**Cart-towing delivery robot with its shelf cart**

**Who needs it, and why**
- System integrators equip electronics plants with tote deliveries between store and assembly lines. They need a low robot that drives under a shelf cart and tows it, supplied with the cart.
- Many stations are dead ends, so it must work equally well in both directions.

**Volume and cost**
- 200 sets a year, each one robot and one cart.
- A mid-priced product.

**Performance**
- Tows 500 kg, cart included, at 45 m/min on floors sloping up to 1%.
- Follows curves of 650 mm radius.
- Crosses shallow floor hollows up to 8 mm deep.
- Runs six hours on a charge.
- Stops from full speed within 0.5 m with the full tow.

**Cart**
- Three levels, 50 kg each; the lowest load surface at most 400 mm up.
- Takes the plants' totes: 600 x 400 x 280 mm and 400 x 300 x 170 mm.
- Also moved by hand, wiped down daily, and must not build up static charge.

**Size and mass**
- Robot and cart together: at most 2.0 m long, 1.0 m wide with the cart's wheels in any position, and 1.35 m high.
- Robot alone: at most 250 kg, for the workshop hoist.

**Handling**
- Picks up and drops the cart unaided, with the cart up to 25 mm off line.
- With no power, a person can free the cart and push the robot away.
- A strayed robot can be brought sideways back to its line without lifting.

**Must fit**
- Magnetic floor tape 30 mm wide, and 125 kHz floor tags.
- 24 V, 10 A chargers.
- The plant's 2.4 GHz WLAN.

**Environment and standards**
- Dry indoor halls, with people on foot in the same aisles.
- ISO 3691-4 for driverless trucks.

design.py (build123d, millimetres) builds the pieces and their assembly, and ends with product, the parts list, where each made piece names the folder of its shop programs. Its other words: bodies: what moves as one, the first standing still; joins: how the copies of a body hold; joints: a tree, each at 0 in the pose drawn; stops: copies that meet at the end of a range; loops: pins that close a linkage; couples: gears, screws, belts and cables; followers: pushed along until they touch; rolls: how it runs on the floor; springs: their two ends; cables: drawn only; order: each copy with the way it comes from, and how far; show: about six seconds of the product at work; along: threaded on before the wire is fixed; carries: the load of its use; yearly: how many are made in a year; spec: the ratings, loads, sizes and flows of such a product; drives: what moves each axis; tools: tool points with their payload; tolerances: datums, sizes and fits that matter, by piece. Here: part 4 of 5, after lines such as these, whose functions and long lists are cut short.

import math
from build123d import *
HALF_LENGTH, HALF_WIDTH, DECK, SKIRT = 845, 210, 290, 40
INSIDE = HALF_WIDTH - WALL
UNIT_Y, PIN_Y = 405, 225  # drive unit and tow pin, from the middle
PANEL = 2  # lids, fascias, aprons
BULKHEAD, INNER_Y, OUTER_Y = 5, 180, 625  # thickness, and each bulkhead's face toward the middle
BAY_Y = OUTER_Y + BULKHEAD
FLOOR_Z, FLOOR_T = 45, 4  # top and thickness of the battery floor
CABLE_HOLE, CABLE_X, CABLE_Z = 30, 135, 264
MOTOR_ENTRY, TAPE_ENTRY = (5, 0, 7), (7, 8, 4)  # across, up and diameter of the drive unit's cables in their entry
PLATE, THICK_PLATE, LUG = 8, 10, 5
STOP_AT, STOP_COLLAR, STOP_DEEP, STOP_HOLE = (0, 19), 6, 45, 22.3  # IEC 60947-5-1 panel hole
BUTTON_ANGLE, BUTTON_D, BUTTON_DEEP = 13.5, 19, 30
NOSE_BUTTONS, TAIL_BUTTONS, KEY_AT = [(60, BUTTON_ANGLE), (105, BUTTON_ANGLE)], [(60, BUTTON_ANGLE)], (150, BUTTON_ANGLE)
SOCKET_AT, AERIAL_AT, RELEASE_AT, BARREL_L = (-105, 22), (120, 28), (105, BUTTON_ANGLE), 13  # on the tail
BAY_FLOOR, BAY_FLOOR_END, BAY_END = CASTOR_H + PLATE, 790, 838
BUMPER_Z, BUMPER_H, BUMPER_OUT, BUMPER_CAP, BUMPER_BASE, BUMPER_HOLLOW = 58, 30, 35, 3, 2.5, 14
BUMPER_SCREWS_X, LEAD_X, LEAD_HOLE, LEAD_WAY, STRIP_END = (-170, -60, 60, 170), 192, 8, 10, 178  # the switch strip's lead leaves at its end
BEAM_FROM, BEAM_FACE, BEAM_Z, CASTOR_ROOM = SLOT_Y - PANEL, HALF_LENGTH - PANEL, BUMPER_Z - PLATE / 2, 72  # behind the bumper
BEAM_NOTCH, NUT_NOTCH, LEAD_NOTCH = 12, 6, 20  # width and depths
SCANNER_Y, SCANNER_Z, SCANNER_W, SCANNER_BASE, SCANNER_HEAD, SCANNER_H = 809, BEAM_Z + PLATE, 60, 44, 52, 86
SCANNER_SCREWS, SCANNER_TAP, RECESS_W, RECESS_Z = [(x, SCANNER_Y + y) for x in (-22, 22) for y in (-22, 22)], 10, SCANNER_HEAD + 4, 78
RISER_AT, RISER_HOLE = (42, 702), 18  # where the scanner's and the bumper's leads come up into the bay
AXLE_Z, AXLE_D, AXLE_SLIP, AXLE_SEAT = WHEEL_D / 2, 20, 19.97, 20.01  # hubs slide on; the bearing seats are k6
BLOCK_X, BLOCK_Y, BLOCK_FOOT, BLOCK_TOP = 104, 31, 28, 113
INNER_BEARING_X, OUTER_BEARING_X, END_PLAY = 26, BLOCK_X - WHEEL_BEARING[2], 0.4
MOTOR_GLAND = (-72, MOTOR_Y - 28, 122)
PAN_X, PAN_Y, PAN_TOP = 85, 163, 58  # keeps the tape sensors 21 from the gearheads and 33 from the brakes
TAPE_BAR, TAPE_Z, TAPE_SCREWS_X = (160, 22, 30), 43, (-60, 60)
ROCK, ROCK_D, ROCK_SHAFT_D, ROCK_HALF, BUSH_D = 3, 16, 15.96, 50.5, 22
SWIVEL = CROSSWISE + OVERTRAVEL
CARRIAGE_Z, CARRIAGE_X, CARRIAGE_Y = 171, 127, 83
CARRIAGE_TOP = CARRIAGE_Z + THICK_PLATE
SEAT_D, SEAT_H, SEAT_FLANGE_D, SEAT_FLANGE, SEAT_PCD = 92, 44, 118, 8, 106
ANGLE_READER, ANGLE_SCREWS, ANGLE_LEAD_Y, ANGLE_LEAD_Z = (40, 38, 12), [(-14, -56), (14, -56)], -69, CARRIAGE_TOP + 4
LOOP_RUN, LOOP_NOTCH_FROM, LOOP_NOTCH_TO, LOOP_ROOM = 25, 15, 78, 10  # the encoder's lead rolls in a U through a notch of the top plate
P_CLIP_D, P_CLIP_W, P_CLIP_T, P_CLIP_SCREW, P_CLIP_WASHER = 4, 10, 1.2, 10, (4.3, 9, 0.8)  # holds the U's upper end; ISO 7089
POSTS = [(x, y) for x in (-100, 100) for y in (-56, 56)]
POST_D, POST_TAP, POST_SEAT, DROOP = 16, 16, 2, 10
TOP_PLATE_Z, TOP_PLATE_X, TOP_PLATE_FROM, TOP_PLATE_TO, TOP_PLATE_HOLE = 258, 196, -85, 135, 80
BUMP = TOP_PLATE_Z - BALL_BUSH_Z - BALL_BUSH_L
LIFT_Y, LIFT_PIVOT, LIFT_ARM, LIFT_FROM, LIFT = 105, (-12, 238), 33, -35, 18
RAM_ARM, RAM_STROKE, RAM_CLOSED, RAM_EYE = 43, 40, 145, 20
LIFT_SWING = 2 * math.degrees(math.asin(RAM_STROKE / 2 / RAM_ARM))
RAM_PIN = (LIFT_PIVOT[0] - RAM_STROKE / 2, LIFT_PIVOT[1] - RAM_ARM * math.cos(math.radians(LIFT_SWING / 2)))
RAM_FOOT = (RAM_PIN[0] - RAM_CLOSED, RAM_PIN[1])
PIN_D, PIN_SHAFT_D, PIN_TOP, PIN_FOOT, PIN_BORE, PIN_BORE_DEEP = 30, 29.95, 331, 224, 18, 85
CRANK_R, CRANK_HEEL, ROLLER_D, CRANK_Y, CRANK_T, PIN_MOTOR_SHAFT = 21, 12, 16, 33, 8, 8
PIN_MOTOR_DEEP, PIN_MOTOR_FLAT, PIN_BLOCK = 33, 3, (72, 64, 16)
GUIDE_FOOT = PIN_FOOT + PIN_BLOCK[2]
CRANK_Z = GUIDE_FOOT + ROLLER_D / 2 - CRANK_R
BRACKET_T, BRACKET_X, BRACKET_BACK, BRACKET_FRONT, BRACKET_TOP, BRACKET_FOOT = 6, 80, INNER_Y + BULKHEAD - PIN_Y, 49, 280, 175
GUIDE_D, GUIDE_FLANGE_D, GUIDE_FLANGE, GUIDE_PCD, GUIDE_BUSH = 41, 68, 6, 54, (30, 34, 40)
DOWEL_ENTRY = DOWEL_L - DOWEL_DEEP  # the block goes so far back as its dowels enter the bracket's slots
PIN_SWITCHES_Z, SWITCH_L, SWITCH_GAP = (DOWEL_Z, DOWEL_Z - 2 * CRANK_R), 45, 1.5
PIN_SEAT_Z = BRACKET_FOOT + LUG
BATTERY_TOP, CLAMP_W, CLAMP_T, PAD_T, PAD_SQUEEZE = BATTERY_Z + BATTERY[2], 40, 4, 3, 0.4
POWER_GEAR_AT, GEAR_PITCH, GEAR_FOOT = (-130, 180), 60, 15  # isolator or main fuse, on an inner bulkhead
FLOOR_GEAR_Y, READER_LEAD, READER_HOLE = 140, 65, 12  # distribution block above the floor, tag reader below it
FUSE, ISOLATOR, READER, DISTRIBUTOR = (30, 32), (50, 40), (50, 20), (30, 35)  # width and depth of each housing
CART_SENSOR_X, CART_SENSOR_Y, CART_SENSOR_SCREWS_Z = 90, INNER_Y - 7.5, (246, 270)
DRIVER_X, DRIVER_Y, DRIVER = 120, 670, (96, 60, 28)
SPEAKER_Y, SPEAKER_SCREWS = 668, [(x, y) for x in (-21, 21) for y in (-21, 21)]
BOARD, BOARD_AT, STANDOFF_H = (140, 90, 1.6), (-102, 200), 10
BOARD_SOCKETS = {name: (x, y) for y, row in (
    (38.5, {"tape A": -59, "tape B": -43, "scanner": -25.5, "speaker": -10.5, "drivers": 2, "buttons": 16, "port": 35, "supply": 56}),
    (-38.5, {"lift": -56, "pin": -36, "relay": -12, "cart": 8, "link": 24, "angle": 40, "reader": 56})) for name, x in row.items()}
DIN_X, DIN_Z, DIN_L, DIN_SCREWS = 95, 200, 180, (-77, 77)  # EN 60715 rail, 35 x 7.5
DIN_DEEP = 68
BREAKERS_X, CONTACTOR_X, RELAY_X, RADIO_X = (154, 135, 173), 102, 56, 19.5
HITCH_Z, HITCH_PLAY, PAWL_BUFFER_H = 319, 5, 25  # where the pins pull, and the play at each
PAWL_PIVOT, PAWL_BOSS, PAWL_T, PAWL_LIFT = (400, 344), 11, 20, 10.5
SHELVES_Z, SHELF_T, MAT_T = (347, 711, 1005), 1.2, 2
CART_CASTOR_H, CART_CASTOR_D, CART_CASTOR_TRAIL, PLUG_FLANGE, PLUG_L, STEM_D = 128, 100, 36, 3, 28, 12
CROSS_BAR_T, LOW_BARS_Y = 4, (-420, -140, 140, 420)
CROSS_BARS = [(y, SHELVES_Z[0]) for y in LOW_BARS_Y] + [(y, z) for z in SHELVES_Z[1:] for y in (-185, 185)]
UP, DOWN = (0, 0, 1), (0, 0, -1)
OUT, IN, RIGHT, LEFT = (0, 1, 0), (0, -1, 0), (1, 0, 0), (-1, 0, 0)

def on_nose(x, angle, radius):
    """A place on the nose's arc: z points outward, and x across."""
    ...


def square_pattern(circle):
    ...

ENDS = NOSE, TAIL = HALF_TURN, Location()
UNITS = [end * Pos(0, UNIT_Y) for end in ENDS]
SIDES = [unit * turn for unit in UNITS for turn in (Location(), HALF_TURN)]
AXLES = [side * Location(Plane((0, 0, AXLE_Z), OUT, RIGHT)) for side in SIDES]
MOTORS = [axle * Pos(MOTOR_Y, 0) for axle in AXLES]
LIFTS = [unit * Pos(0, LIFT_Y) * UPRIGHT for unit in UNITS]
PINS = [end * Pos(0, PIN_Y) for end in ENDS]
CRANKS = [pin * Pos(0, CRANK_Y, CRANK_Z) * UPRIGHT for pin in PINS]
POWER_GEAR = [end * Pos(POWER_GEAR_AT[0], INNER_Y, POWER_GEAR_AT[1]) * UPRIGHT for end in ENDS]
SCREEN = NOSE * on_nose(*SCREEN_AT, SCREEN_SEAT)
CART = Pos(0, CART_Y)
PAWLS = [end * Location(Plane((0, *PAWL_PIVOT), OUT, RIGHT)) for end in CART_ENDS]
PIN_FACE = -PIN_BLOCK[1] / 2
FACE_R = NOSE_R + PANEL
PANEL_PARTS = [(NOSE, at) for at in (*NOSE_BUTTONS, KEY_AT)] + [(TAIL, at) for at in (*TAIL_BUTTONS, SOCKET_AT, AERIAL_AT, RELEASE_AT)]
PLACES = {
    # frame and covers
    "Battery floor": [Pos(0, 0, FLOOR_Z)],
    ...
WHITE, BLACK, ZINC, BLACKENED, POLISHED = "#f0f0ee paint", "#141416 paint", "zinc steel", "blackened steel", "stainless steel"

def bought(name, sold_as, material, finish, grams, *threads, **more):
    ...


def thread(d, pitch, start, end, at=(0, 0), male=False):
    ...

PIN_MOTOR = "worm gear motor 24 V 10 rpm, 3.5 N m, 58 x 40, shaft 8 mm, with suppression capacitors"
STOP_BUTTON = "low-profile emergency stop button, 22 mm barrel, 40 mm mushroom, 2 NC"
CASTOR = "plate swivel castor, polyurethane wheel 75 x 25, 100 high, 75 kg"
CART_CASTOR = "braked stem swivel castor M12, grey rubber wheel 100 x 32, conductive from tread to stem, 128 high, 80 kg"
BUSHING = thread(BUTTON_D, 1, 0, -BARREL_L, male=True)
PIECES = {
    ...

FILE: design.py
    **bought("Pin motor shaft", PIN_MOTOR, "steel", "steel", 19),
    **bought("Castor top", CASTOR, "zinc steel", ZINC, 153),
    **bought("Castor fork", CASTOR, "zinc steel", ZINC, 194),
    **bought("Castor wheel", CASTOR, "polyurethane", "#b8b4a8 plastic", 87),
    **bought("Cart castor head", CART_CASTOR, "zinc steel", ZINC, 82, thread(STEM_D, 1.75, 0, 25, male=True)),
    **bought("Cart castor fork", CART_CASTOR, "zinc steel", ZINC, 218),
    **bought("Cart castor wheel", CART_CASTOR, "PP", "black plastic", 80),
    **bought("Cart castor tyre", CART_CASTOR, "rubber", "#8e908a rubber", 150),
    **bought("Battery", "sealed lead-acid battery 12 V 45 Ah", "lead and ABS", "#303236 plastic", 14200),
    **bought("Main fuse", "fuse holder with strip fuse 40 A 32 V", "PA6", "black plastic", 60),
    **bought("Isolator", "remote battery switch 100 A, fused coil 24 V 2 W, with a knob that locks it off", "PA6", "#b3261e plastic", 240),
    **bought("Distribution block", "two-pole distribution block 100 A", "PA6", "grey plastic", 90),
    **bought("Drive breaker", "circuit breaker DC 20 A, 1P+N, for 35 rail", "PA6", "#dcdcd8 plastic", 115),
    **bought("Control breaker", "circuit breaker DC 6 A, 1P+N, for 35 rail", "PA6", "#dcdcd8 plastic", 115),
    **bought("Charge breaker", "circuit breaker DC 10 A, 1P+N, for 35 rail", "PA6", "#dcdcd8 plastic", 115),
    **bought("Battery guard", "undervoltage relay 24 V 2 mA, opens after 60 s under 22 V and stays open until its supply is cut, for 35 rail", "PA6", "grey plastic", 70),
    **bought("Contactor", "DC contactor 25 A, two poles and a mirror contact, coil 24 V 3 W with diode, for 35 rail", "PA6", "grey plastic", 380),
    **bought("Safety relay", "configurable safety relay 24 V 4 W, inputs for stop buttons, keys, OSSDs, an 8k2 edge, two speeds and a CANopen Safety encoder, 45 wide, for 35 rail", "PA6", "#e0b818 plastic", 250),
    **bought("Radio", "WLAN client 24 V 3 W with aerial socket, for 35 rail", "PA6", "#2d4a73 plastic", 160),
    **bought("DIN rail", "top-hat rail EN 60715 35 x 7.5, 180 long", "zinc steel", ZINC, 61),
    **bought("Motor driver", "brushless motor driver 24 V 12 A, CAN, safe torque off, speed output, brake output with a release input", "aluminium", "#202226 paint", 260),
    **bought("Speaker", "warning loudspeaker 52 square, 8 ohm, 2 W", "steel", "black paint", 106),
    **bought("Scanner", "safety laser scanner 24 V 4 W, two OSSDs, stop field to 3 m, 180 degrees, 60 x 60 x 86", "PC", "#26282c plastic", 250, *[thread(4, 0.7, 0, SCANNER_TAP, (x, y - SCANNER_Y)) for x, y in SCANNER_SCREWS]),
    **bought("Bumper switch", "safety edge switch strip 9 x 8, with 8k2 end resistor", "rubber", "black rubber", 35),
    **bought("Tape sensor", "magnetic guide sensor, 16 points, 24 V 1.5 W, CAN", "aluminium", "#202226 paint", 170),
    **bought("Tag reader", "RFID reader 24 V 1.5 W, 125 kHz", "ABS", "black plastic", 90),
    **bought("Cart sensor", "retro-reflective photoelectric sensor 24 V PNP, polarised", "PBT", "#2d4a73 plastic", 25),
    **bought("Encoder ring", "magnetic ring 80 x 7, bore 50, for an absolute encoder", "steel", BLACKENED, 140),
    **bought("Encoder reader", "two-channel absolute magnetic encoder head for an 80 ring, gap 0.5, 24 V 1 W, CANopen Safety, high-flex lead", "zinc", "nickel", 60),
    **bought("Pin switch", "inductive proximity sensor M12 x 1, 24 V PNP, range 4 mm", "brass", "nickel", 25, thread(12, 1, 0, SWITCH_L - 5, male=True)),
    **bought("Touch screen", "touch screen module 4.3 inch, 24 V 2 W, serial", "glass and FR4", "#22262c plastic", 110),
    **bought("Emergency stop", STOP_BUTTON, "PA6", "black plastic", 45, thread(22, 1.5, 0, -BARREL_L, male=True)),
    **bought("Emergency stop head", STOP_BUTTON, "PA6", "#a8161a plastic", 15),
    **bought("Push button", "push button 19 mm, 24 V, 1 NO", "stainless steel", POLISHED, 22, BUSHING),
    **bought("Key switch", "key switch 19 mm, 24 V, off, run and release (2 NO), spring return from release, key comes out at off and run", "stainless steel", POLISHED, 30, BUSHING),
    **bought("Release switch", "key switch 19 mm, 24 V, 2 NO, spring return, key comes out at rest, keyed alike", "stainless steel", POLISHED, 30, BUSHING),
    **bought("Charge socket", "keyed charging socket 19 mm, 2 shrouded poles and an inhibit pin, 24 V 10 A", "zinc", "nickel", 25, BUSHING),
    **bought("Aerial", "outside puck antenna 2.4 GHz, 40 x 22, on a 19 mm stud with connector", "ABS", "black plastic", 30, BUSHING),
    **bought("Route card", "laminated card 210 x 120", "card", "#f2f2f4 plastic", 8),
    **bought("Card frame", "self-adhesive card frame 232 x 142", "PVC", "#dcdcd8 plastic", 19),
    **bought("Reflector", "self-adhesive reflective film 40 x 46", "PET", "#e8e8e8 plastic", 1),
    **bought("Deep tote", "stacking tote 600 x 400 x 280", "PP", "#15161a plastic", 2300, prop=True),
    **bought("Tote", "stacking tote 400 x 300 x 170", "PP", "#15161a plastic", 950, prop=True),
    **bought("Low tote", "stacking tote 400 x 300 x 142", "PP", "#15161a plastic", 850, prop=True),
    **bought("Tote card", "laminated card 215 x 86", "card", "#d8dade plastic", 6, prop=True, flexible=True),
    **bought("Card holder", "clip-on card holder", "PP", "#8a8c90 plastic", 12, prop=True),
}

# ---------------------------------------------------------------- bodies, joins and joints

END_NAMES = ("nose", "tail")
SIDE_NAMES = ("nose left", "nose right", "tail right", "tail left")  # as seen from the nose


def copies(*names, k=0, of=1):
    """The k-th of so many equal shares of each piece's copies."""
    return [f"{name}-{n + 1}" for name in names for count in [len(PLACES[name]) // of] for n in range(k * count, (k + 1) * count)]


def of_end(e, *names):
    return copies(*names, k=e, of=2)


def of_side(s, *names):
    return copies(*names, k=s, of=4)


def one(name, k=0):
    return f"{name}-{k + 1}"


def spot(place, *point):
    return [round(v, 3) for v in (place * Pos(*point or (0, 0, 0))).position]


def way(place, direction):
    return [round(a - b, 3) for a, b in zip(spot(place, *direction), spot(place))]


def joint(name, kind, on, place, axis=UP, **more):
    return {"name": name, "type": kind, "on": on, "moves": name, "at": spot(place), "axis": way(place, axis), **more}


def paired(kind, first, second):
    """Joins each copy of the piece that has more copies to its copy of the other."""
    a, b = copies(first), copies(second)
    count = max(len(a), len(b))
    return [[a[k * len(a) // count], b[k * len(b) // count], kind] for k in range(count)]


def crossed(kind, first, second):
    return [[a, b, kind] for a in first for b in second]


bodies, joints, stops, loops, couples, followers, springs, drives, wheels = {"frame": []}, [], [], [], [], [], [], [], []

for e, end in enumerate(END_NAMES):
    unit, lift, pin, crank = UNITS[e], LIFTS[e], PINS[e], CRANKS[e]
    foot_pin, *lever_pins = of_end(e, "Lift pin")
    bodies |= {
        f"{end} suspension": of_end(e, "Carriage", "Lift hook", "Ball bush", "Bush screw, thread lock", "Swivel seat", "Seat screw, thread lock", "Swivel bearing outer ring", "Swivel stop", "Stop sleeve", "Stop screw, thread lock",
                                    "Encoder reader", "Encoder screw, nylon patch"),
        f"{end} swivel": of_end(e, "Fork web", "Fork cheek", "Rocking bush", "Spindle", "Spindle screw, thread lock", "Encoder ring", "Swivel bearing inner ring", "Swivel spacer", "Lock nut"),
        f"{end} bogie": of_end(e, "Axle block", "Rocking shaft", "Rocking circlip", "Rocking buffer", "Wheel bearing outer ring", "Motor plate", "Motor plate screw, thread lock", "Drive motor", "Motor screw, thread lock", "Chain",
                               "Chain guard", "Guard screw, thread lock", "Drive pan", "Pan screw, thread lock", "Tape sensor", "Tape sensor screw, thread lock"),
        f"{end} actuator": of_end(e, "Lift actuator"),
        f"{end} lift": of_end(e, "Lift actuator rod"),
        f"{end} lever": of_end(e, "Lift lever") + lever_pins + of_end(e, "Lift pin clip")[1:],
        f"{end} tow pin": of_end(e, "Tow pin", "Pin block", "Block dowel", "Block set screw, thread lock"),
        f"{end} crank": of_end(e, "Pin crank", "Pin motor shaft", "Crank set screw, thread lock", "Roller washer", "Roller bearing inner ring", "Roller screw, thread lock"),
        f"{end} roller": of_end(e, "Roller bearing outer ring"),
        f"{end} stop button": of_end(e, "Emergency stop head"),
    }
    joints += [
        joint(f"{end} suspension", "slide", "frame", unit * Pos(0, 0, CARRIAGE_Z), range=[-DROOP, BUMP]),
        joint(f"{end} swivel", "hinge", f"{end} suspension", unit * Pos(0, 0, CARRIAGE_Z + SEAT_H / 2), range=[-SWIVEL, SWIVEL]),
        joint(f"{end} bogie", "hinge", f"{end} swivel", unit * Pos(0, 0, AXLE_Z), OUT, range=[-ROCK, ROCK], after={f"{end} suspension": LIFT}),
        joint(f"{end} actuator", "hinge", "frame", lift * Pos(*RAM_FOOT), range=[-5, 5]),
        joint(f"{end} lift", "slide", f"{end} actuator", lift * Pos(*RAM_PIN), RIGHT, range=[0, RAM_STROKE]),
        joint(f"{end} lever", "hinge", "frame", lift * Pos(*LIFT_PIVOT), range=[0, round(LIFT_SWING, 1)]),
        joint(f"{end} tow pin", "slide", "frame", pin * Pos(0, 0, GUIDE_FOOT), range=[PIN_SEAT_Z - PIN_FOOT, 0]),
        joint(f"{end} crank", "hinge", "frame", crank),
        joint(f"{end} roller", "hinge", f"{end} crank", PLACES["Roller bearing outer ring"][e]),
        joint(f"{end} stop button", "slide", "frame", PLACES["Emergency stop"][e], DOWN, range=[0, 5], holds_by=of_end(e, "Emergency stop", "Emergency stop head")),
    ]
    # The bogie rocks at any height, as the floor asks; on a level floor only a raised one can. Raised and turned at once, it meets a post or the
    # pin's spring seat before its buffers
    stops += [
        {"joint": f"{end} suspension", "at": -DROOP, "between": [of_end(e, "Ball bush")[0], of_end(e, "Post washer")[0]]},
        {"joint": f"{end} suspension", "at": BUMP, "between": [of_end(e, "Ball bush")[0], one("Top plate", e)]},
        *[{"joint": f"{end} swivel", "at": at, "between": [one("Fork web", e), sleeve]} for at, sleeve in zip((-SWIVEL, SWIVEL), of_end(e, "Stop sleeve"))],
        *[{"joint": f"{end} bogie", "at": at, "between": [buffer, one("Fork web", e)]} for at, buffer in zip((-ROCK, ROCK), of_end(e, "Rocking buffer"))],
        {"joint": f"{end} tow pin", "at": 0, "between": [one("Pin block", e), one("Pin guide", e)]},
        {"joint": f"{end} tow pin", "at": PIN_SEAT_Z - PIN_FOOT, "between": [one("Pin block", e), one("Spring seat", e)]},
    ]
    loops += [{"between": [f"{end} lift", f"{end} lever"], "at": spot(lift, *RAM_PIN), "axis": way(lift, UP)}]
    followers += [
        {"joint": f"{end} suspension", "between": [one("Lift hook", e), lever_pins[-1]], "pushed": True},  # the hook only lifts; springs and weight bring it down again
        {"joint": f"{end} tow pin", "between": [one("Pin block", e), one("Roller bearing outer ring", e)], "toward": 1},
    ]
    springs += [{"copy": copy, "from": [f"{end} suspension", spot(unit, *at, CARRIAGE_TOP)], "to": ["frame", spot(unit, *at, TOP_PLATE_Z)]} for copy, at in zip(of_end(e, "Drive spring"), POSTS)]
    springs += [{"copy": one("Pin spring", e), "from": ["frame", spot(pin, 0, 0, PIN_SEAT_Z)], "to": [f"{end} tow pin", spot(pin, 0, 0, PIN_FOOT + PIN_BORE_DEEP)]}]
    drives += [
        {"joint": f"{end} lift", "by": of_end(e, "Lift actuator", "Lift actuator rod"), "rated": 1500, "peak": 1500, "speed": 6},
        {"joint": f"{end} crank", "by": of_end(e, "Pin motor", "Pin motor shaft"), "rated": 3.5, "peak": 7, "speed": 60},
    ]

for s, side in enumerate(SIDE_NAMES):
    bogie, forward = f"{END_NAMES[s // 2]} bogie", (0, 0, 1 if s in (0, 3) else -1)  # every wheel's plus rolls toward +y
    bodies[f"{side} wheel"] = of_side(s, "Axle", "Wheel bearing inner ring", "Axle spacer", "Axle key", "Wheel sprocket", "Wheel core", "Tyre", "End plate", "Axle screw, thread lock")
    bodies[f"{side} motor"] = of_side(s, "Drive motor shaft", "Motor sprocket", "Sprocket set screw, thread lock")
    joints += [joint(f"{side} wheel", "hinge", bogie, AXLES[s] * Pos(0, 0, OUTER_BEARING_X), forward), joint(f"{side} motor", "hinge", bogie, MOTORS[s] * Pos(0, 0, BLOCK_X), forward)]
    couples += [{"follows": f"{side} motor", "drive": f"{side} wheel", "between": of_side(s, "Motor sprocket", "Wheel sprocket"), "belt": one("Chain", s)}]
    drives += [{"joint": f"{side} wheel", "by": of_side(s, "Drive motor", "Drive motor shaft"), "rated": 9.4, "peak": 17, "speed": 600, "brake": True}]  # 0.38 N m at 3000 rpm, 20:1 at 85 %, then the chain's 21:14 at 97 %
    wheels += [[f"{side} wheel", one("Tyre", s)]]

PINS_DOWN = {f"{end} {name}": at for end in END_NAMES for name, at in (("crank", 180), ("tow pin", -2 * CRANK_R))}
bodies["cart"] = copies("Hoop", "End rail", "Side rail", "Cross bar", "Shelf", "Shelf mat", "Push rail", "Label plate", "Route card", "Card frame", "Guide rail", "Pawl spacer", "Pawl pin", "Pawl pin clip", "Reflector", "Castor plug", "Cart castor head",
                        "Deep tote", "Tote", "Low tote", "Tote card", "Card holder")
# The cart stands on its castors, held by its rails and pawls, and rolls any way once the pins are down; its joint runs only along the rails
joints += [joint("cart", "slide", "frame", CART * Pos(0, 0, HITCH_Z), IN, range=[0, 1500], after=PINS_DOWN, comes_out=True)]
for e, end in enumerate(END_NAMES):  # a hand lifts a pawl with the pins up too, once the cart is pushed through its play
    bodies[f"{end} pawl"] = of_end(e, "Pawl", "Pawl buffer", "Release bar")
    joints += [joint(f"{end} pawl", "hinge", "cart", PAWLS[e], DOWN, range=[0, PAWL_LIFT], after=PINS_DOWN)]
    stops += [{"joint": f"{end} pawl", "at": at, "between": [one("Release bar", e), one("Guide rail", e)]} for at in (0, PAWL_LIFT)]

for kind, on, rolling in (("Castor", "frame", ["Castor wheel"]), ("Cart castor", "cart", ["Cart castor wheel", "Cart castor tyre"])):
    for k in range(4):
        name = f"{kind.lower()} {k + 1}"
        bodies |= {name: of_side(k, f"{kind} fork"), f"{name} wheel": of_side(k, *rolling)}
        joints += [joint(name, "hinge", on, PLACES[f"{kind} fork"][k]), joint(f"{name} wheel", "hinge", name, PLACES[rolling[0]][k])]
        wheels += [[f"{name} wheel", one(rolling[-1], k)]]

joins = [
    *crossed("weld", copies("Side wall"), copies("Battery floor", "Inner bulkhead", "Outer bulkhead", "Castor plate", "Bumper beam", "Nose skin")),
    *crossed("weld", copies("Battery floor"), copies("Inner bulkhead", "Battery tray", "Tray end")),
    *paired("weld", "Castor plate", "Outer bulkhead"),
    *paired("weld", "Bulkhead rib", "Inner bulkhead"),
    *paired("weld", "Deck rail", "Side wall"),
    *crossed("weld", copies("Bulkhead rib"), copies("Deck rail")),  # lead the pins' pull into the rails: MIG butt welds from both sides, ground flush under the lid
    *[[ledge, one("Side wall", 0 if s in (0, 3) else 1), "weld"] for s, ledge in enumerate(copies("Ledge"))],
    *paired("snap", "Flush grip", "Side wall"),
    *paired("snap", "Cable entry", "Outer bulkhead"),
    *paired("press", "Clinch nut", "Apron"),
    *paired("glue", "Bumper switch", "Bumper"),
    *paired("glue", "Bumper cap", "Bumper"),
    *paired("glue", "Bumper cap", "Bumper rail"),
    *paired("press", "Wheel bearing inner ring", "Axle"),
    *paired("overmould", "Tyre", "Wheel core"),
    *paired("weld", "Fork cheek", "Fork web"),
    *paired("press", "Rocking bush", "Fork cheek"),  # bought bushes are drawn as fitted, without their oversize
    *[[of_end(e, "Swivel bearing outer ring")[0], one("Swivel seat", e), "press"] for e in (0, 1)],
    *paired("weld", "Lift hook", "Carriage"),
    *paired("press", "Stop sleeve", "Swivel stop"),
    *paired("weld", "Actuator lug", "Top plate"),
    *paired("weld", "Lever lug", "Top plate"),
    *paired("weld", "Spring seat", "Pin bracket"),
    *paired("press", "Guide bush", "Pin guide"),
    *paired("glue", "Pin wiper", "Pin guide"),
    *paired("press", "Block dowel", "Pin block"),
    *paired("press", "Terminal cover", "Battery"),
    *[[pad, "Battery tray-1" if k else one("Tray end", e), "glue"] for e in (0, 1) for k, pad in enumerate(of_end(e, "Pocket pad"))],
    *paired("glue", "Clamp pad", "Battery clamp"),
    *[join for name in ("Drive breaker", "Control breaker", "Contactor", "Safety relay") for join in paired("snap", name, "DIN rail")],
    *crossed("snap", ["Radio-1", "Charge breaker-1"], ["DIN rail-2"]),
    ["Battery guard-1", "DIN rail-1", "snap"],
    *paired("weld", "End rail", "Hoop"),
    *crossed("weld", copies("Side rail"), copies("Hoop")),
    *paired("weld", "Castor plug", "Hoop"),
    *paired("weld", "Label plate", "Hoop"),
    *crossed("weld", copies("Label plate"), ["Shelf-3"]),
    ["Push rail-1", "Hoop-1", "weld"],
    *[[bar, rail, "weld"] for bar, (_, z) in zip(copies("Cross bar"), CROSS_BARS) for rail in copies("Side rail")[SHELVES_Z.index(z)::3]],
    *[[shelf, rail, "weld"] for k, shelf in enumerate(copies("Shelf")) for rail in copies("Side rail")[k::3] + copies("End rail")[k::3]],
    *[[bar, one("Shelf", SHELVES_Z.index(z)), "weld"] for bar, (_, z) in zip(copies("Cross bar"), CROSS_BARS)],
    *crossed("weld", copies("Guide rail"), [*copies("Cross bar")[:len(LOW_BARS_Y)], "Shelf-1"]),
    *paired("glue", "Release bar", "Pawl"),  # retaining compound
    *paired("glue", "Shelf mat", "Shelf"),  # conductive glue, which leads static charge into the shelf
    *paired("glue", "Route card", "Label plate"),
    *paired("glue", "Card frame", "Label plate"),
    *crossed("glue", copies("Reflector"), ["Shelf-1"]),
    ["Deep tote-1", "Shelf mat-1", "rests"],
    *crossed("rests", copies("Tote", "Low tote"), ["Shelf mat-2"]),
    *[[card, tote, "snap"] for card, tote in zip(copies("Tote card", "Card holder"), copies("Tote", "Low tote", "Deep tote"))],
]

# ---------------------------------------------------------------- order of assembly


def put(names, place=Location(), direction=UP, travel=30):
    return {"put": names, "from": way(place, direction), "travel": travel}


def lowered(names, place, aside):
    """Comes down between the bulkheads, and then sideways into its place."""
    return {"put": names, "path": [way(place, aside), [0, 0, 130]]}


def group(name, steps, *how):
    return [{"group": name, "steps": steps}, put([f"@{name}"], *how)]


def screw_in(name, k=0, of=1, travel=30):
    """Screws and nuts of one share, which come along their own axis."""
    return put(copies(name, k=k, of=of), PLACES[name][k * len(PLACES[name]) // of], UP, travel)


def frame_steps():
    steps = [{"put": ["Battery floor-1"]}, put(copies("Battery tray", "Inner bulkhead"), travel=50), put(copies("Tray end", "Bulkhead rib"), travel=50)]
    steps += [put([one("Side wall", e)], end, RIGHT) for e, end in enumerate(ENDS)]
    steps += [put(copies(name), travel=260) for name in ("Outer bulkhead", "Bumper beam", "Castor plate", "Ledge", "Deck rail", "Nose skin")]
    for e, end in enumerate(ENDS):
        steps += [put(of_end(e, "Grommet", "Cable entry"), end, OUT, 15), put(of_end(e, "Plate grommet"), travel=15), put(of_end(e, "Flush grip"), end, RIGHT)]
    return [*steps, put(["Floor grommet-1"], direction=DOWN, travel=15)]


def pin_steps(e):
    pin = PINS[e]

    def step(name, direction=UP, travel=30):
        return put(of_end(e, name), pin, direction, travel)

    return [
        {"group": f"pin unit {e + 1}", "steps": [
            {"put": of_end(e, "Pin bracket")}, step("Spring seat", DOWN), step("Pin guide", UP, 55), step("Guide bush", UP, 45), step("Pin wiper"),
            *[{"put": [screw], "path": [[0, 0, -16], way(pin, (math.copysign(70, x), 0, 0))]} for screw, (x, _) in zip(of_end(e, "Guide screw, thread lock"), square_pattern(GUIDE_PCD))],
            # The dowels are pressed in with the block on the anvil. It then goes in from the side, through the room of the crank, and back into the slots
            {"group": f"pin block {e + 1}", "steps": [{"put": of_end(e, "Pin block")}, step("Block dowel", IN)]},
            {"put": [f"@pin block {e + 1}"], "path": [way(pin, (0, DOWEL_ENTRY, 0)), way(pin, (BRACKET_X + PIN_BLOCK[0], 0, 0))]},
            step("Spring rod", UP, 120), step("Rod screw, thread lock", DOWN), step("Pin spring", UP, 120), step("Tow pin", UP, 100), step("Block set screw, thread lock", RIGHT),
            *group(f"crank {e + 1}", [{"put": of_end(e, "Pin crank")}, step("Roller washer", IN), put(of_end(e, "Roller bearing inner ring", "Roller bearing outer ring"), pin, IN), step("Roller screw, thread lock", IN)], pin, RIGHT, 100),
            put(of_end(e, "Pin motor", "Pin motor shaft"), pin, OUT), step("Pin motor screw, thread lock", OUT, 45), step("Crank set screw, thread lock", DOWN, 20),
            step("Pin switch", IN), step("Pin switch nut", IN, 45)]},
        lowered([f"@pin unit {e + 1}"], pin, (0, 45, 0)),
        lowered(of_end(e, "Pin bracket screw, thread lock"), pin, (0, -45, 0)),
    ]


def bogie_steps(e):
    unit, sides = UNITS[e], (2 * e, 2 * e + 1)
    steps = [{"put": of_end(e, "Axle block")}, put(of_end(e, "Rocking buffer"))]
    steps += group(f"fork {e + 1}", [{"put": of_end(e, "Fork web")}, put(of_end(e, "Fork cheek"), unit, DOWN), *[put(of_side(s, "Rocking bush"), SIDES[s], IN, 20) for s in sides]], unit, UP, 100)
    steps += [put(of_end(e, "Rocking shaft"), unit, OUT, 110)]
    for s in sides:
        axle = AXLES[s]

        def step(name, direction=UP, travel=60):
            return put(of_side(s, name), axle, direction, travel)

        rings = [copies("Wheel bearing inner ring", "Wheel bearing outer ring", k=2 * s + k, of=8) for k in (0, 1)]
        steps += [step("Rocking circlip", RIGHT, 10)]
        steps += group(f"axle {s + 1}", [{"put": of_side(s, "Axle")}, put(rings[0], axle, DOWN), put(rings[1], axle, UP, 90)], axle, UP, 90)
        steps += [step("Motor plate", UP, 75), step("Motor plate screw, thread lock"), put(of_side(s, "Drive motor", "Drive motor shaft"), axle, DOWN, 60), step("Motor screw, thread lock"), step("Axle spacer", UP, 75),
                  step("Axle key", OUT, 15), step("Wheel sprocket"), step("Motor sprocket"), step("Sprocket set screw, thread lock", OUT, 15), {"put": of_side(s, "Chain"), "in_place": "wound"},
                  step("Chain guard", OUT, 100), step("Guard screw, thread lock", OUT)]
        steps += group(f"wheel {s + 1}", [{"put": of_side(s, "Wheel core")}, {"put": of_side(s, "Tyre"), "in_place": "poured"}], axle, UP, 40)
        steps += [step("End plate"), step("Axle screw, thread lock")]
    steps += [put(of_end(e, "Drive pan"), unit, DOWN, 40), screw_in("Pan screw, thread lock", e, 2)]
    for s in sides:
        steps += [put(of_side(s, "Tape sensor"), SIDES[s], OUT), screw_in("Tape sensor screw, thread lock", s, 4)]
    return steps


def module_steps(e):
    """Bogie, swivel, suspension and lift are built on the bench, the springs held down with 140 N, and go in from below."""
    unit, pins, clips = UNITS[e], of_end(e, "Lift pin"), of_end(e, "Lift pin clip")
    lower, upper = [copies("Swivel bearing inner ring", "Swivel bearing outer ring", k=2 * e + k, of=4) for k in (0, 1)]

    def step(name, direction=UP, travel=50):
        return put(of_end(e, name), unit, direction, travel)

    carriage = [{"put": of_end(e, "Carriage")}, step("Lift hook"), step("Ball bush", DOWN, 80), step("Bush screw, thread lock", DOWN), step("Swivel seat"), step("Seat screw, thread lock"), put(lower, unit, DOWN),
                step("Swivel stop", DOWN), step("Stop screw, thread lock"), step("Stop sleeve", DOWN), step("Encoder reader", DOWN), step("Encoder screw, nylon patch", DOWN)]
    top = [{"put": of_end(e, "Top plate")}, step("Actuator lug", DOWN), step("Lever lug", DOWN), step("Guide post", DOWN), step("Post screw, thread lock"), step("Edge trim"),
           put(of_end(e, "Lift actuator", "Lift actuator rod"), unit, DOWN), step("Lift lever", DOWN), put(pins[:3], unit, OUT, 40), put(clips[:3], unit, RIGHT, 15)]
    washers = [{"put": [washer], "path": [[0, 0, -6], way(unit, (math.copysign(120, x), 0, 0))]} for washer, (x, _) in zip(of_end(e, "Post washer"), POSTS)]
    steps = [*bogie_steps(e), step("Spindle"), step("Spindle screw, thread lock"), step("Encoder ring", UP, 80), *group(f"carriage {e + 1}", carriage, unit, UP, 100), step("Swivel spacer"), put(upper, travel=40), step("Lock nut"),
             step("Drive spring", UP, 70), *group(f"top {e + 1}", top, unit, UP, 120), *washers, step("Post circlip", DOWN, 8),
             put(pins[3:], unit, OUT, 40), put(clips[3:], unit, RIGHT, 15), step("Jack screw", UP, 110), step("Cable clip"), step("Cable clip washer"), step("Cable clip screw, nylon patch")]
    return [*group(f"drive module {e + 1}", steps, unit, DOWN, 280), step("Ledge screw, thread lock")]


def end_steps(e):
    end = ENDS[e]

    def step(name, direction=UP, travel=30):
        return put(of_end(e, name), end, direction, travel)

    steps = [put(of_end(e, "Castor top", "Castor fork", "Castor wheel"), end, DOWN, 70), step("Castor screw, thread lock", DOWN, 12), step("Motor driver", UP, 190), step("Driver screw, thread lock"), step("Speaker", UP, 190), step("Speaker screw, thread lock")]
    steps += [step("Slot liner", OUT, 140), step("Scanner", OUT, 80), step("Scanner screw, nylon patch", DOWN)]
    steps += group(f"apron {e + 1}", [{"put": of_end(e, "Apron")}, step("Clinch nut", IN, 10), step("Bumper rail", OUT), step("Bumper screw, thread lock", OUT), step("Bumper grommet", OUT), step("Bumper", RIGHT, 420), step("Bumper switch", RIGHT, 420),
                                      *[put([cap], end, side) for cap, side in zip(of_end(e, "Bumper cap"), (LEFT, RIGHT))]], end, OUT, 140)
    steps += [step("Liner screw, thread lock"), step("Standoff", OUT, 15), step("Controller board", OUT, 15), step("Board screw, nylon patch", OUT, 15), step("DIN rail", OUT, 15), step("DIN rail screw, thread lock", OUT, 15)]
    steps += [put(of_end(e, "Drive breaker", "Control breaker", "Contactor", "Safety relay") + (["Radio-1", "Charge breaker-1"] if e else ["Battery guard-1"]), end, OUT, 15)]
    return [*steps, step("Cart sensor", IN, 45), lowered(of_end(e, "Cart sensor screw, nylon patch"), end, (0, -45, 0))]


def fascia_steps(e):
    stop = PLACES["Emergency stop"][e]
    fittings = (["Push button-1", "Push button-2", "Key switch-1"], ["Push button-3", "Charge socket-1", "Aerial-1", "Release switch-1"])[e]
    steps = [{"put": [("Nose fascia-1", "Tail fascia-1")[e]]}, put(of_end(e, "Emergency stop", "Emergency stop head"), stop, UP, 55), screw_in("Emergency stop nut", e, 2, 50)]
    for k, fitting in enumerate(fittings, 3 * e):
        steps += [put([fitting], PLACES["Panel nut"][k], DOWN, 40), screw_in("Panel nut", k, len(PANEL_PARTS), 35)]
    if e == 0:
        steps += [put(["Screen bezel-1"], SCREEN), screw_in("Bezel screw"), screw_in("Bezel nut"), put(["Touch screen-1"], SCREEN, DOWN), screw_in("Screen screw")]
    screws = [put(of_end(e, "Fascia screw, nylon patch")[k::3], PLACES["Fascia screw, nylon patch"][6 * e + k]) for k in range(3)]
    return [*group(f"fascia {e + 1}", steps, ENDS[e] * on_nose(0, 25, 0), UP, 70), *screws]


def supply_steps():
    steps = []
    for k, name in enumerate(("Isolator", "Main fuse", "Tag reader", "Distribution block")):
        way_in = {"put": copies(name), "path": [[0, 0, 45], [0, -80, 0], [0, 0, 240]]} if k == 3 else screw_in(name)
        screws = lowered(copies("Foot screw, nylon patch", k=k, of=4), POWER_GEAR[k], (0, 0, 45)) if k < 2 else screw_in("Foot screw, nylon patch", k, 4)
        steps += [way_in, screws]
    steps += [put(copies("Pocket pad"), travel=260), *[put([battery], travel=260) for battery in copies("Battery")]]
    steps += [screw_in("Terminal cover"), screw_in("Tie rod", travel=260), screw_in("Tie rod nut")]
    steps += [*group("clamp", [{"put": ["Battery clamp-1"]}, put(["Clamp pad-1"], direction=DOWN)], Location(), UP, 90), screw_in("Clamp nut")]
    return [*steps, put(copies("Middle lid", "End lid"), travel=60), screw_in("Lid screw, nylon patch")]


def cart_steps():
    steps = [{"put": ["Hoop-1"]}, put(of_end(0, "End rail"), CART, DOWN, 900), put(copies("Side rail"), CART, OUT, 40), put(copies("Cross bar"), CART, OUT, 1000), put(copies("Shelf"), CART, OUT, 1150)]
    steps += group("rear hoop", [{"put": ["Hoop-2"]}, put(of_end(1, "End rail"), CART, DOWN, 900)], CART, OUT, 40)
    steps += [put(["Push rail-1"], CART, IN), put(copies("Label plate"), CART, OUT)]
    steps += [put(copies("Guide rail", "Castor plug"), CART, DOWN, 60), put(copies("Reflector"), CART, DOWN, 60), put(copies("Shelf mat")), *[put(of_end(e, "Route card", "Card frame"), end, OUT) for e, end in enumerate(ENDS)]]
    for e, pawl in enumerate(PAWLS):
        steps += group(f"pawl {e + 1}", [{"put": of_end(e, "Pawl")}, put(of_end(e, "Pawl buffer"), pawl, LEFT)], CART, DOWN, 60)
        steps += [put(of_end(e, "Pawl spacer"), CART, DOWN, 60), put(of_end(e, "Pawl pin"), pawl, DOWN, 50), put(of_end(e, "Pawl pin clip"), CART, DOWN, 20), put(of_end(e, "Release bar"), pawl, UP, 50)]
    steps += [put(copies("Cart castor head", "Cart castor fork", "Cart castor wheel", "Cart castor tyre"), CART, DOWN, 40)]
    return [*group("cart", steps, CART, UP, 360), put(copies("Deep tote", "Tote", "Low tote"), CART, LEFT, 700), put(copies("Tote card", "Card holder"), CART, LEFT)]


order = frame_steps() + [step for steps in (pin_steps, module_steps, end_steps, fascia_steps) for e in (0, 1) for step in steps(e)] + supply_steps() + cart_steps()

# ---------------------------------------------------------------- cables


def lay(d, finish, place, points, on=()):
    """Straight runs from point to point, with every corner bent at 3.7 d. on: the bodies of the first points; the rest lie on the frame."""
    points = [Vector(p) for p in points]
    carriers = [*on, *["frame"] * (len(points) - len(on))]
    runs = [(b - a).normalized() for a, b in zip(points, points[1:])]
    through = [(carriers[0], points[0], runs[0])]
    for body, corner, into, onward in zip(carriers[1:], points[1:], runs, runs[1:]):
        cut = 3.7 * d * math.tan(math.radians(into.get_angle(onward)) / 2)
        through += [(body, corner - into * cut, into), (body, corner + onward * cut, onward)] if cut > 0.01 else [(body, corner, into)]
    through += [(carriers[-1], points[-1], runs[-1])]
    return {"d": d, "finish": finish, "through": [[body, spot(place, *point), way(place, tuple(run))] for body, point, run in through]}


POWER, SIGNAL, PLUS, MOTOR_LEAD = "black rubber", "grey plastic", "#b3261e plastic", "#d9731a plastic"
OVER_PLATE, UNDER_WEB = (TOP_PLATE_Z + PLATE + DECK - PANEL) / 2, MOTOR_GLAND[2]
BOARD_Y, DIN_Y, DRIVER_PLUG_Y, DRIVER_PLUG_Z = BAY_Y + STANDOFF_H + BOARD[2], BAY_Y + DIN_DEEP, DRIVER_Y + DRIVER[1] / 2, BAY_FLOOR + 14
ALONG_WALL, SLACK = INSIDE - 17, 55
LANE = ("angle", "pin up", "pin motor", "pin down", "reader", "cart", "link", "lift")  # round the signal grommets, 45 degrees apart
PIN_PLUG = {"pin down": 4, "pin up": 0, "pin motor": -4}  # the pin unit's three leads share one plug


def to_board(name, y):
    x, down = BOARD_SOCKETS["pin" if name in PIN_PLUG else name]
    x += PIN_PLUG.get(name, 0)
    return [(BOARD_AT[0] + x, y, BOARD_AT[1] - down), (BOARD_AT[0] + x, BOARD_Y, BOARD_AT[1] - down)]


def to_din(x, up, y):
    return [(x, y, DIN_Z + up), (x, DIN_Y, DIN_Z + up)]


def to_driver(x, y):
    return [(x, y, DRIVER_PLUG_Z), (x, DRIVER_PLUG_Y, DRIVER_PLUG_Z)]


def lane(x, rise, y):
    """Through the inner bulkhead, over the drive unit, through the outer bulkhead and on to y."""
    return [(x, at, z + rise) for at, z in ((INNER_Y + 30, CABLE_Z), (INNER_Y + 80, OVER_PLATE), (OUTER_Y - 70, OVER_PLATE), (OUTER_Y - 20, CABLE_Z), (y, CABLE_Z))]


def signal_lane(name):
    k = LANE.index(name)
    across, rise = 8 * math.cos(k * math.pi / 4), 8 * math.sin(k * math.pi / 4)
    if name == "angle":
        return lane(across - CABLE_X, rise, 724) + to_din(RELAY_X - 16, 18, 724)
    return lane(across - CABLE_X, rise, BAY_Y + 36 + 5 * k) + to_board(name, BAY_Y + 36 + 5 * k)


def encoder_lead(e):
    """It lies in a U from its sleeve on the carriage to its clip on the top plate, 167 long where 94 would reach at full droop.
    The U rolls with the suspension; its radius is 40 at full droop and 24 at the upper stop."""
    bend, clip_z = 3.7 * P_CLIP_D, TOP_PLATE_Z + PLATE + P_CLIP_T + P_CLIP_D / 2
    low, y, way_on = ANGLE_LEAD_Z + bend, UNIT_Y + ANGLE_LEAD_Y, signal_lane("angle")
    radius = (clip_z - low) / 2
    loop = [(0, ANGLE_LEAD_Z, UP), (bend, low, RIGHT), (LOOP_RUN, low, RIGHT), (LOOP_RUN + radius, low + radius, UP)]
    lead = lay(P_CLIP_D, SIGNAL, ENDS[e], [(LOOP_RUN, y, clip_z), (-LOOP_RUN, y, clip_z), (way_on[1][0], y, way_on[1][2]), *way_on[2:]])
    lead["through"][:0] = [[f"{END_NAMES[e]} suspension", spot(ENDS[e], x, y, z), way(ENDS[e], run)] for x, z, run in loop]
    return lead


def from_middle(start, name):
    """From a point amidships, across to the signal lane."""
    way_on = signal_lane(name)
    return [*start, (way_on[0][0], start[-1][1], way_on[0][2]), *way_on]


def from_fascia(at, deep):
    """Out of the back of a part on the fascia."""
    return [tuple(spot(on_nose(*at, FACE_R - deep - out))) for out in (0, 22)]


def end_to_end(points, y):
    """The same way at both ends, joined along a side wall, so that the batteries lift out past it."""
    x, _, z = points[0]
    side = math.copysign(ALONG_WALL, x)
    return [(-a, -b, c) for a, b, c in reversed(points)] + [(-x, -y, z), (side, -y, z), (side, y, z), (x, y, z), *points]

# Supply: two 12 V 45 Ah batteries in series give 24 V, through the 40 A main fuse and the isolator to the distribution block (10 mm2).
#   The key switch feeds the isolator's coil from the fused side, through the battery guard; the coil returns to the block's minus. After a minute
#   under 22 V the guard drops the isolator and all behind it, and draws 2 mA. The boards measure the rail, and park the tug and call at 23 V.
#   From the block a 2 x 4 mm2 cable feeds each end's breakers. The frame is joined to neither pole, and the batteries' posts are covered.
# Charging: the socket's shrouded poles go through their own 10 A breaker and two 4 mm2 wires to the main fuse's outlet and the block's minus.
#   So they lie ahead of the isolator, and the tug charges when it is flat, and with its key out. The third pin bars driving.
#   For work on the tug, the isolator is locked off and the charge breaker opened.
# Drive rail, each end: 20 A breaker, 25 A contactor, two 12 A drivers (2 x 2.5 mm2); a motor takes 6.6 A rated and 12 A at its peak.
#   Each motor's cable carries its three phases, Hall encoder and brake from its driver, which has the brake's output.
# Control rail, each end: 6 A breaker, safety relay, scanner and controller board, 3 A at most. The board makes 5 V and 3.3 V for itself, and has
#   a reversing bridge each for the lift actuator (2.1 A at full load) and the pin motor (1 A), which run in turn, the speaker's amplifier,
#   inputs for the pin's two switches, the cart sensor, the scanner's warning fields, the start button, the charger, the rail's voltage and the safety relay,
#   CAN for the drivers, both tape sensors, the swivel's encoder, the tag reader and the other end's board, and a serial port for the screen or the radio.
#   Every sensor takes its 24 V through its own cable. A pin's switch trips 8 before the end of the stroke; the crank runs on for 0.9 s.
# Stop circuit: each end's safety relay reads that end's stop button, bumper switch and scanner (two OSSDs), its wheels' speeds, its swivel's angle
#   (the encoder's lead comes to the relay, and goes on from there to the board), its pin's lower switch (through the board's copper), the contactor's
#   mirror contact and the board's heartbeat, and the two relays are chained. No processor of the boards lies in this circuit.
#   Either relay takes the torque off the drivers (STO) and drops both contactors, and the brakes close. A gate on each board then shuts the
#   lift's and the pin's bridges. The stop buttons rank above every mode. The nose's second button resets both relays.
#   From 45 m/min the tug with 500 kg stops in 0.45 m (0.15 s of delay, then 600 N of grip); the relay sets the leading scanner's stop field by the
#   wheels' speed and the swivels' angles, 0.75 m at the most. The bumper serves only at a creep.
# Heading: the flanks have no guard, so the tug drives itself only nose or tail first. The relays trip if a unit stands over 45 degrees off the
#   tug's length, or the mean of the two over 20; a curve of 650 radius takes 39 and 9, an S-bend 18.
# Release: either end's key is held against its spring. The relays grant it only after 2 s at rest, with both stop buttons out. They then hold STO,
#   mute the scanners and a bumper that is already pressed, close the contactors, open the brakes and free the bridges, so that the tug is pushed
#   back by hand, or its pins lowered. Letting go, a stop button, a new bump or 0.3 m/s ends it, and the tug with 500 kg stands within 0.1 m.
#   Pulling a stop button out starts nothing.
#   With no power at all, a pawl is lifted by its bar and the cart rolled off, and the jack screw under each end lid raises that drive unit.
# Sideways: only the uncoupled tug, under a hand, to set it onto its tape. In release, with both pins down, the relays give torque at any angle
#   for as long as the nose's second button is held too, and trip at 0.1 m/s; it then stands within 17 mm.
# Each lead ends in a terminal or a latching plug that fits no socket of another pinout, and is tied at its grommets; plugs and ties are left undrawn
cables = []
for e, end in enumerate(ENDS):
    bogie = [f"{END_NAMES[e]} bogie"]
    for s, socket in ((1, "tape A"), (-1, "tape B")):
        def up_spindle(x, y, entry, bay_y):
            """Up through the spindle, then in a bow over the top plate, which leaves 30 of slack for swivel and suspension."""
            bow = [(s * 1.2 * x - SLACK, UNIT_Y + 70, OVER_PLATE), (s * 1.2 * x, UNIT_Y + 140, OVER_PLATE)]
            return [(s * x, UNIT_Y + s * y, UNDER_WEB), (s * x, UNIT_Y + s * y, OVER_PLATE), *bow, *lane(-s * entry[0], entry[1], bay_y)[3:]]

        gland_x, gland_y, _ = MOTOR_GLAND
        bar_y = UNIT_Y + s * (PAN_Y + TAPE_BAR[1] / 2)
        motor_way = [(s * gland_x, UNIT_Y + s * gland_y, UNDER_WEB), (s * gland_x, UNIT_Y + s * 8, UNDER_WEB), *up_spindle(-4, 8, MOTOR_ENTRY, 745), *to_driver(-s * DRIVER_X, 745)]
        tape_way = [(-s * TAPE_BAR[0] / 2, bar_y, TAPE_Z), (-s * 97, bar_y, TAPE_Z), (-s * 97, UNIT_Y + s * 100, UNDER_WEB), (-s * 97, UNIT_Y - s * 2, UNDER_WEB), *up_spindle(-10, -2, TAPE_ENTRY, 712 + 3 * s), *to_board(socket, 712 + 3 * s)]
        cables += [lay(7, MOTOR_LEAD, end, motor_way, bogie * 3), lay(4, SIGNAL, end, tape_way, bogie * 5)]
    lift_lane, pin_lane = signal_lane("lift"), signal_lane("pin motor")
    can_x, can_y, worm_y = RAM_FOOT[0] + 102, UNIT_Y + LIFT_Y + 38, PIN_Y + BRACKET_FRONT + PIN_MOTOR_DEEP / 2
    switch_y, (riser_x, riser_y) = PIN_Y + PIN_FACE - SWITCH_GAP - SWITCH_L, RISER_AT
    scanner_y, strip_y, beam_y = SCANNER_Y - SCANNER_W / 2, HALF_LENGTH + BUMPER_HOLLOW + 4.5, BEAM_FACE - LEAD_NOTCH + BEAM_NOTCH / 2
    cables += [
        lay(4, POWER, end, [(can_x, can_y, RAM_FOOT[1]), (can_x + 25, can_y, RAM_FOOT[1]), (can_x + 25, can_y + 35, RAM_FOOT[1] + 20), (lift_lane[3][0], can_y + 35, lift_lane[3][2]), *lift_lane[4:]], [f"{END_NAMES[e]} actuator"]),
        lay(4, POWER, end, [(-92, worm_y, CRANK_Z), (pin_lane[1][0], worm_y, CRANK_Z), (pin_lane[1][0], worm_y, pin_lane[1][2]), *pin_lane[2:]]),
        encoder_lead(e),
        lay(4, SIGNAL, end, [*to_din(RELAY_X - 16, 9, 716)[::-1], *to_board("angle", 716)]),
        *[lay(4, SIGNAL, end, from_middle([(0, switch_y, z), (0, switch_y - out, z)], name)) for name, z, out in zip(("pin up", "pin down"), PIN_SWITCHES_Z, (17, 23))],
        lay(4, SIGNAL, end, from_middle([(CART_SENSOR_X, CART_SENSOR_Y, CART_SENSOR_SCREWS_Z[0] - 6), (CART_SENSOR_X, CART_SENSOR_Y, 222), (CART_SENSOR_X, 117, 222)], "cart")),
        lay(4, SIGNAL, end, [(12, scanner_y, 80), (12, 752, 80), (riser_x - 4, 726, 80), (riser_x - 4, riser_y, 80), (riser_x - 4, riser_y, 140), *to_board("scanner", riser_y)]),
        lay(4, SIGNAL, end, [(22, scanner_y, 80), (22, 755, 80), (riser_x + 1.5, 733, 80), (riser_x + 1.5, riser_y - 3.5, 80), (riser_x + 1.5, riser_y - 3.5, 130), *to_din(RELAY_X - 8, -14, 732)]),
        lay(3, SIGNAL, end, [(STRIP_END, strip_y, BUMPER_Z), (LEAD_X, strip_y, BUMPER_Z), (LEAD_X, beam_y, BUMPER_Z), (LEAD_X, beam_y, 88), (riser_x + 3, beam_y, 88), (riser_x + 3, riser_y + 3, 88), (riser_x + 3, riser_y + 3, 125),
                             *to_din(RELAY_X - 16, -14, 738)]),
        lay(4, SIGNAL, end, [(0, SPEAKER_Y, BAY_FLOOR + 34), (0, SPEAKER_Y, 180), (-60, 690, 180), *to_board("speaker", 690)]),
        lay(4, SIGNAL, end, [*from_fascia(STOP_AT, STOP_DEEP), *to_din(RELAY_X - 16, 0, 720)]),
        lay(4, SIGNAL, end, [*to_din(RELAY_X + 16, 14, 716)[::-1], *to_din(CONTACTOR_X + 2, 0, 716)]),
        *[lay(4, SIGNAL, end, [*to_din(RELAY_X + 4 + 4 * s, -18, 724)[::-1], *to_driver(s * (DRIVER_X - 40), 724)]) for s in (-1, 1)],
        lay(6, POWER, end, [*to_din(BREAKERS_X[0], -14, 722)[::-1], *to_din(CONTACTOR_X + 10, 14, 722)]),
        *[lay(6, POWER, end, [*to_din(CONTACTOR_X + s * 10, -14, 728)[::-1], *to_driver(s * (DRIVER_X + 30), 728)]) for s in (-1, 1)],
        lay(5, POWER, end, [*to_din(BREAKERS_X[1], -14, 736)[::-1], *to_board("supply", 736)]),
        lay(4, SIGNAL, end, [*to_board("drivers", 720)[::-1], *to_driver(15 - DRIVER_X, 720)]),
        lay(4, SIGNAL, end, [*to_driver(30 - DRIVER_X, 718)[::-1], *to_driver(DRIVER_X - 30, 718)]),
        *[lay(3.5, finish, end, [*to_din(BREAKERS_X[0] + x, 20, 714)[::-1], *to_din(BREAKERS_X[1] + x, 1, 714)]) for finish, x in ((PLUS, -4), (POWER, 4))],
        lay(4, POWER, end, [*to_din(BREAKERS_X[1], -20, 742)[::-1], *to_din(RELAY_X + 16, -14, 742)]),
        lay(4, SIGNAL, end, [*to_din(RELAY_X - 8, 18, 714)[::-1], *to_board("relay", 714)]),
        lay(3, SIGNAL, end, [*from_fascia((KEY_AT, RELEASE_AT)[e], BUTTON_DEEP), *to_din(RELAY_X + 4, 8, 730)]),
        *[lay(3, SIGNAL, end, [*from_fascia(at, BUTTON_DEEP), *to_board("buttons", 700)]) for at in (NOSE_BUTTONS[:1], [*TAIL_BUTTONS, SOCKET_AT])[e]],
    ]

FEED = lane(CABLE_X - 3, 0, 745) + to_din(BREAKERS_X[0], 8, 745)
CHARGE_PLUS = lane(CABLE_X + 3, -8, 722) + to_din(BREAKERS_X[2] - 4, 16, 722)
CHARGE_MINUS = lane(CABLE_X + 8, -5, 722) + to_din(BREAKERS_X[2] + 4, 16, 722)
TERMINAL_Z, BLOCK_Z, GEAR_Y = BATTERY_TOP + 9, FLOOR_Z + DISTRIBUTOR[1], INNER_Y - 16
GEAR_X, GEAR_Z = POWER_GEAR_AT
READER_X, READER_Z = -READER_LEAD, FLOOR_Z - FLOOR_T - 17
